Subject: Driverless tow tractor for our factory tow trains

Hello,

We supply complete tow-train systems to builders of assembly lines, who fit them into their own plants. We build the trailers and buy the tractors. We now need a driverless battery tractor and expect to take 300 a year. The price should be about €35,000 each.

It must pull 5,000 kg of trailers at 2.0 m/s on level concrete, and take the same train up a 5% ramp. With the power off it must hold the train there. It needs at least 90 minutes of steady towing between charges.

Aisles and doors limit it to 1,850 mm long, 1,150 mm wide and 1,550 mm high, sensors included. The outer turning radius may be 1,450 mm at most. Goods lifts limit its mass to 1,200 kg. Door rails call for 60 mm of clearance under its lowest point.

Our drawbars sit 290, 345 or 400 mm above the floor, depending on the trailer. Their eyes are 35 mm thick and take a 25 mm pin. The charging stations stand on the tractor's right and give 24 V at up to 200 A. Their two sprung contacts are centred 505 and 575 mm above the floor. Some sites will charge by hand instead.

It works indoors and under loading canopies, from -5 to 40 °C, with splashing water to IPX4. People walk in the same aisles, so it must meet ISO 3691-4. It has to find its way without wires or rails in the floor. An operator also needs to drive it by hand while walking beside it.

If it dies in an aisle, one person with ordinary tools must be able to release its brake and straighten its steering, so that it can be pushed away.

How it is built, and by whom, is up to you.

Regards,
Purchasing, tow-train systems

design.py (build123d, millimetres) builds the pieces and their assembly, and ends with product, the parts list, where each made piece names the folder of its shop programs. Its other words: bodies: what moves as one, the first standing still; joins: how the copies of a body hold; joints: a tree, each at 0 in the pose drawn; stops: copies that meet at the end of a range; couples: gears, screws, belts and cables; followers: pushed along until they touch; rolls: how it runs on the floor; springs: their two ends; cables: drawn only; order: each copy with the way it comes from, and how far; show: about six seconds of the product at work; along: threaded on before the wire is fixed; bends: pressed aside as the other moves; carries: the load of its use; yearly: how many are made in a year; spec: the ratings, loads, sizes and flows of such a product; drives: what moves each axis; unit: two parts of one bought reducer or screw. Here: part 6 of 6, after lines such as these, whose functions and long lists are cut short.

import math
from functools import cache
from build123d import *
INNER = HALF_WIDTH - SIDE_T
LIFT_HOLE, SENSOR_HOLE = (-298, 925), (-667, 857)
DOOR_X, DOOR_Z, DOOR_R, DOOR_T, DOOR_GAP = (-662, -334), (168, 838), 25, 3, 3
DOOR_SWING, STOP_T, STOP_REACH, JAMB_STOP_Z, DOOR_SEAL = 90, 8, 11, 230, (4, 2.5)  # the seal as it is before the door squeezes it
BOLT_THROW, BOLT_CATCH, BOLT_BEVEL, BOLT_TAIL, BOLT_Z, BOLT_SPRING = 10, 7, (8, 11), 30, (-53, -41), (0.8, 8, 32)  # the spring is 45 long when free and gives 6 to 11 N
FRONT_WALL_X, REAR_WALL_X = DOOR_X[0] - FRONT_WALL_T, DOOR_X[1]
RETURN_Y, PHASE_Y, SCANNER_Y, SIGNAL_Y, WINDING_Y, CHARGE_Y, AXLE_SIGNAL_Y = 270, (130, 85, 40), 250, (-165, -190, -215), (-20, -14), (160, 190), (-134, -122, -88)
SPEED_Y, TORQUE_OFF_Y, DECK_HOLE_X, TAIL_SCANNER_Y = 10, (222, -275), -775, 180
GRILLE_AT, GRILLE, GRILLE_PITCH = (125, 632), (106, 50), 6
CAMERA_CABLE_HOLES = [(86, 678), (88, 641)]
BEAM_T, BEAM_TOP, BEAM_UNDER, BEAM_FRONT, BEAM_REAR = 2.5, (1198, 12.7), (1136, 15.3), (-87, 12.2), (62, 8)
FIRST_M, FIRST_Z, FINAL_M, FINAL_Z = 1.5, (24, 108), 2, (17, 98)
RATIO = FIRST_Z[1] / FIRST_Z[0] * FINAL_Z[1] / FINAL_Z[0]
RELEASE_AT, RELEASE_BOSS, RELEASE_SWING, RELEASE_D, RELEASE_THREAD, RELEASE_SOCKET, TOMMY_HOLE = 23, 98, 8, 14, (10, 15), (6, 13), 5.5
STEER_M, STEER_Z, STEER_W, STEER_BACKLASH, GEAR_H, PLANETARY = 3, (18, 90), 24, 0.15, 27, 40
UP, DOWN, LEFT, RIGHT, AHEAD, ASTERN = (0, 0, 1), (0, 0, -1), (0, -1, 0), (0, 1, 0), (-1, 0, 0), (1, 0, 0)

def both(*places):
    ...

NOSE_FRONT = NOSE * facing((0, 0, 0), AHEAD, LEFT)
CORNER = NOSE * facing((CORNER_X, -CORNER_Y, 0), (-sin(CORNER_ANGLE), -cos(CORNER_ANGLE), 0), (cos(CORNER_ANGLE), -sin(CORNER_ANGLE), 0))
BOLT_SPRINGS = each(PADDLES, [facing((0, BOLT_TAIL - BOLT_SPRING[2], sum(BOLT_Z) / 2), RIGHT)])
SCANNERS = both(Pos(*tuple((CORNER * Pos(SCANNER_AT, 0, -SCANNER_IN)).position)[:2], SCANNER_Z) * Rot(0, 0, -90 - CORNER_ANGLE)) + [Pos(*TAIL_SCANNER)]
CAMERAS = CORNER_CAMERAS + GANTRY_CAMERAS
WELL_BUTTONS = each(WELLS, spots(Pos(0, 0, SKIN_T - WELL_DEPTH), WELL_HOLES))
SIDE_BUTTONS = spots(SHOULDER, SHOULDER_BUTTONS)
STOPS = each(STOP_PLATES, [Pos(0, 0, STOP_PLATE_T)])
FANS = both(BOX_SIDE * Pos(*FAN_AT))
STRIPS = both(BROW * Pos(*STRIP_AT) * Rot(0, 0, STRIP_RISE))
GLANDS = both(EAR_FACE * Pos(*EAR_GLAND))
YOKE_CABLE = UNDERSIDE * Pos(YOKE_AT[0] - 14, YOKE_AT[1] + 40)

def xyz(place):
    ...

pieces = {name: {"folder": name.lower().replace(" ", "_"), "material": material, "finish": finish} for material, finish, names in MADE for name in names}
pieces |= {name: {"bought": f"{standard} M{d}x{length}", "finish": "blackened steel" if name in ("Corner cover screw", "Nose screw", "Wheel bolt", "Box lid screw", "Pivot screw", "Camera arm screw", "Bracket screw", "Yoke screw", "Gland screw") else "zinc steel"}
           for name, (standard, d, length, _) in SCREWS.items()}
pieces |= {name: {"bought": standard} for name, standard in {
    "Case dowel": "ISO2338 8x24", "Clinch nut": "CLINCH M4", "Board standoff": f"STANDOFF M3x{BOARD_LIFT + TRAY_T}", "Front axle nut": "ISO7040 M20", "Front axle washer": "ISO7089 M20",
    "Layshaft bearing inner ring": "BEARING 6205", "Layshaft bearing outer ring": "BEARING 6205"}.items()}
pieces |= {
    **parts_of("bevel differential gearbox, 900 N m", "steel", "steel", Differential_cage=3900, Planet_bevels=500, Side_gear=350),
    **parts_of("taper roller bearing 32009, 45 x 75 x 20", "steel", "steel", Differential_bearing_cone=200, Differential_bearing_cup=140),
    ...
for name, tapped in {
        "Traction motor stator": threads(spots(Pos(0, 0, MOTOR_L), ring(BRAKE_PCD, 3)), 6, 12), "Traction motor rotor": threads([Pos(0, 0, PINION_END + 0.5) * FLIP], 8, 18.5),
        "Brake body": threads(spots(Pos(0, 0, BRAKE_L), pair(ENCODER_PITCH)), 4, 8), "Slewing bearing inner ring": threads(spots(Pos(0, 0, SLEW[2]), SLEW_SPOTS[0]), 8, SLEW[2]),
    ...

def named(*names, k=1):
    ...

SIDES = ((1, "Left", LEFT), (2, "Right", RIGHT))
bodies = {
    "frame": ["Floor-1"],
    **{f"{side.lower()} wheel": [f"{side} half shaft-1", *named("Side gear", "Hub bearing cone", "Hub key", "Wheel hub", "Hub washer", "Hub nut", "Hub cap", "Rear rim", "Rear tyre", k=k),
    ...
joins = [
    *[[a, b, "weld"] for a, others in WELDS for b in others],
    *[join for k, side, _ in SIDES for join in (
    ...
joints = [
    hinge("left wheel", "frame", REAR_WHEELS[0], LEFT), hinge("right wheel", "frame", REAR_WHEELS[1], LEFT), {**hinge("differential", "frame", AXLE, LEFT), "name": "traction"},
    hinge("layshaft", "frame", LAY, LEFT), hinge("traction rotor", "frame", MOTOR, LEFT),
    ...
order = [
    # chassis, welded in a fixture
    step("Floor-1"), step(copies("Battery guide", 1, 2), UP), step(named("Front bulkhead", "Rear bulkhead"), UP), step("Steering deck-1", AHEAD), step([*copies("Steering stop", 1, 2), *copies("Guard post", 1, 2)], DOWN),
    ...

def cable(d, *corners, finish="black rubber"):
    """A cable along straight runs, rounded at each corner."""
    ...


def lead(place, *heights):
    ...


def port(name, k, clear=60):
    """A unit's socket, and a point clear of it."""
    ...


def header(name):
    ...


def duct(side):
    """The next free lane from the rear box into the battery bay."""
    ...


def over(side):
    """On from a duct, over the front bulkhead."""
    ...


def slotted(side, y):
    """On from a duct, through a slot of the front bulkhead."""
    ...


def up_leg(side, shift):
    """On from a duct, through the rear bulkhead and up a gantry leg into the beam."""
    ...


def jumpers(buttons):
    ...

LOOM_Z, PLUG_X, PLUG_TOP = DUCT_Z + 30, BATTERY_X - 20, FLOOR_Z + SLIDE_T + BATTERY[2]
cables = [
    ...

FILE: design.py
    cable(5, *port("Safety controller", 13), *over(-1), (FRONT_WALL_X - 130, -215, 865), *lead(WELL_BUTTONS[2] * Pos(5, 0), -100, -40)), *jumpers([WELL_BUTTONS[k] for k in (2, 4)]),
    cable(5, *lead(WELL_BUTTONS[3], -40, -100), *[(FRONT_WALL_X + x, 172, DOOR_Z[1] + 30) for x in (-60, PLUG_X + 20 - FRONT_WALL_X)], (PLUG_X + 20, 172, PLUG_TOP + 18)),
    cable(5, *port("Vehicle controller", 11), *duct(-1), *lead(SIDE_BUTTONS[1] * Pos(5, 0), -90, -40)), *jumpers(SIDE_BUTTONS[:2]),
    cable(5, *port("Safety controller", 14), *duct(-1), *lead(SIDE_BUTTONS[2], -90, -40)),
    *[one for k, side in enumerate((-1, 1)) for one in (
        cable(4, *header(("left fan", "right fan")[k]), *lead(FANS[k], -75, -34)),
        cable(6, *port("Safety controller", 3 + k), *slotted(side, side * SCANNER_Y), (DECK_HOLE_X, side * SCANNER_Y, 290), *[SCANNERS[k] * Pos(0, -side * y, z) for y, z in ((80, 165), (20, 165), (20, 100))]),
        cable(5, *port("Safety controller", 5 + k), *over(side), *lead(STOPS[k], -80, -40)),
        cable(4, *port("Safety controller", 7 + k), *duct(side), *[(SENSOR_HOLE[0], side * y, SENSOR_HOLE[1] + z) for y, z in ((300, 10), (350, 0), (INNER + 5, 0))]),
        cable(4, *port("Vehicle controller", 8 + k), *over(side), *lead(NOSE_FRONT * Pos(-side * GRILLE_AT[0], GRILLE_AT[1]), -90, -34)),
        cable(4, *port("Ethernet switch", 5 + k), *over(side), *lead(both(CORNER * Pos(*CAMERA_CABLE_HOLES[0]))[k], -45, 38), *lead(CAMERAS[k] * Pos(0, 36), -26, 6)),
        cable(5, *port("Ethernet switch", 7 + k), *up_leg(side, 0), *lead(GLANDS[k], -32, 17)),
        cable(4, *port("Ethernet switch", 9 + k), *up_leg(side, 8), *lead(both(YOKE_CABLE)[k], 24, -12), *lead(CAMERAS[2 + k] * Pos(0, 36), -12, 6)),
        cable(4, *port("Vehicle controller", 6 + k), *up_leg(side, -8), *lead(STRIPS[k], -60, -BEAM_T - 10)))]]

WHEEL_SPEED = round(2600 * 6 / RATIO)  # degrees a second at the motor's 2600 rpm, which is 2 m/s
product = {
    "name": "Autonomous tow tractor, 5 t",
    "yearly": 300,
    "pieces": pieces, "bodies": bodies, "joins": joins, "joints": joints, "order": order, "cables": cables,
    "stops": [stop for k, _, _ in SIDES for stop in ({"joint": f"{('left', 'right')[k - 1]} door", "at": 0, "between": named("Door", "Door stop", k=k)},
                                                     {"joint": f"{('left', 'right')[k - 1]} door", "at": DOOR_SWING, "between": [f"Door-{k}", f"Hinge bracket-{2 * k}"]})]
             + [{"joint": "brake release", "at": RELEASE_SWING, "between": named("Release lever", "Tow plate")}],
    "followers": [{"joint": f"{side.lower()} bolt", "between": named("Door bolt", "Paddle handle", k=k), "toward": -1} for k, side, _ in SIDES],
    "springs": [{"copy": f"Bolt spring-{k}", "from": [f"{side.lower()} door", xyz(seat)], "to": [f"{side.lower()} bolt", xyz(seat * Pos(0, 0, BOLT_SPRING[2]))]} for (k, side, _), seat in zip(SIDES, BOLT_SPRINGS)],
    "bends": [named("Door seal", "Door", k=k) for k, _, _ in SIDES],
    "couples": [
        *[{"follows": f"{side.lower()} wheel", "drive": "traction", "ratio": 1, "between": [f"Side gear-{k}", "Differential cage-1"], "unit": True} for k, side, _ in SIDES],  # as when running straight; in a curve the differential lets the wheels differ
        {"follows": "layshaft", "drive": "traction", "ratio": -FINAL_Z[1] / FINAL_Z[0], "between": named("Layshaft", "Final wheel")},
        {"follows": "traction rotor", "drive": "layshaft", "ratio": -FIRST_Z[1] / FIRST_Z[0], "between": named("Motor pinion", "Lay wheel")},
        {"follows": "steering pinion", "drive": "steering", "ratio": -STEER_Z[1] / STEER_Z[0], "between": named("Steering pinion", "Steering gear")},
        {"follows": "steering rotor", "drive": "steering pinion", "ratio": PLANETARY, "between": named("Steering gearbox input", "Steering gearbox output"), "unit": True}],
    "drives": [
        {"joint": "traction", "by": named("Traction motor stator", "Traction motor rotor"), "rated": round(13 * RATIO * 0.95), "peak": round(36 * RATIO * 0.95), "speed": WHEEL_SPEED, "brake": True},
        {"joint": "steering", "by": named("Steering motor stator", "Steering motor rotor"), "rated": 200, "peak": 450, "speed": 60, "brake": True}],
    "rolls": {"along": list(AHEAD), "wheels": [["left wheel", "Rear tyre-1"], ["right wheel", "Rear tyre-2"], ["front wheel", "Front tyre-1"]], "driven_by": "left wheel"},
    "carries": [{"on": ["Hitch pin-1"], "newtons": 4500, "way": list(ASTERN)}],
    "show": [{"move": {"hitch bolt": BOLT_THROW}, "seconds": 0.3}, {"move": {"hitch pin": 130}, "seconds": 0.5}, {"move": {"hitch pin": 0}, "seconds": 0.5}, {"move": {"hitch bolt": 0}, "seconds": 0.3},
             {"light": True, "seconds": 0.3}, {"move": {"traction": 360}, "seconds": 2}, {"move": {"steering": 60}, "seconds": 1}, {"move": {"steering": -60}, "seconds": 2}, {"move": {"steering": 0}, "seconds": 1}],
    "spec": {"size": [1650, None, None], "grams": 1000000, "volts": 24, "ip": 4, "celsius": [-5, 40]}}  # IPX4
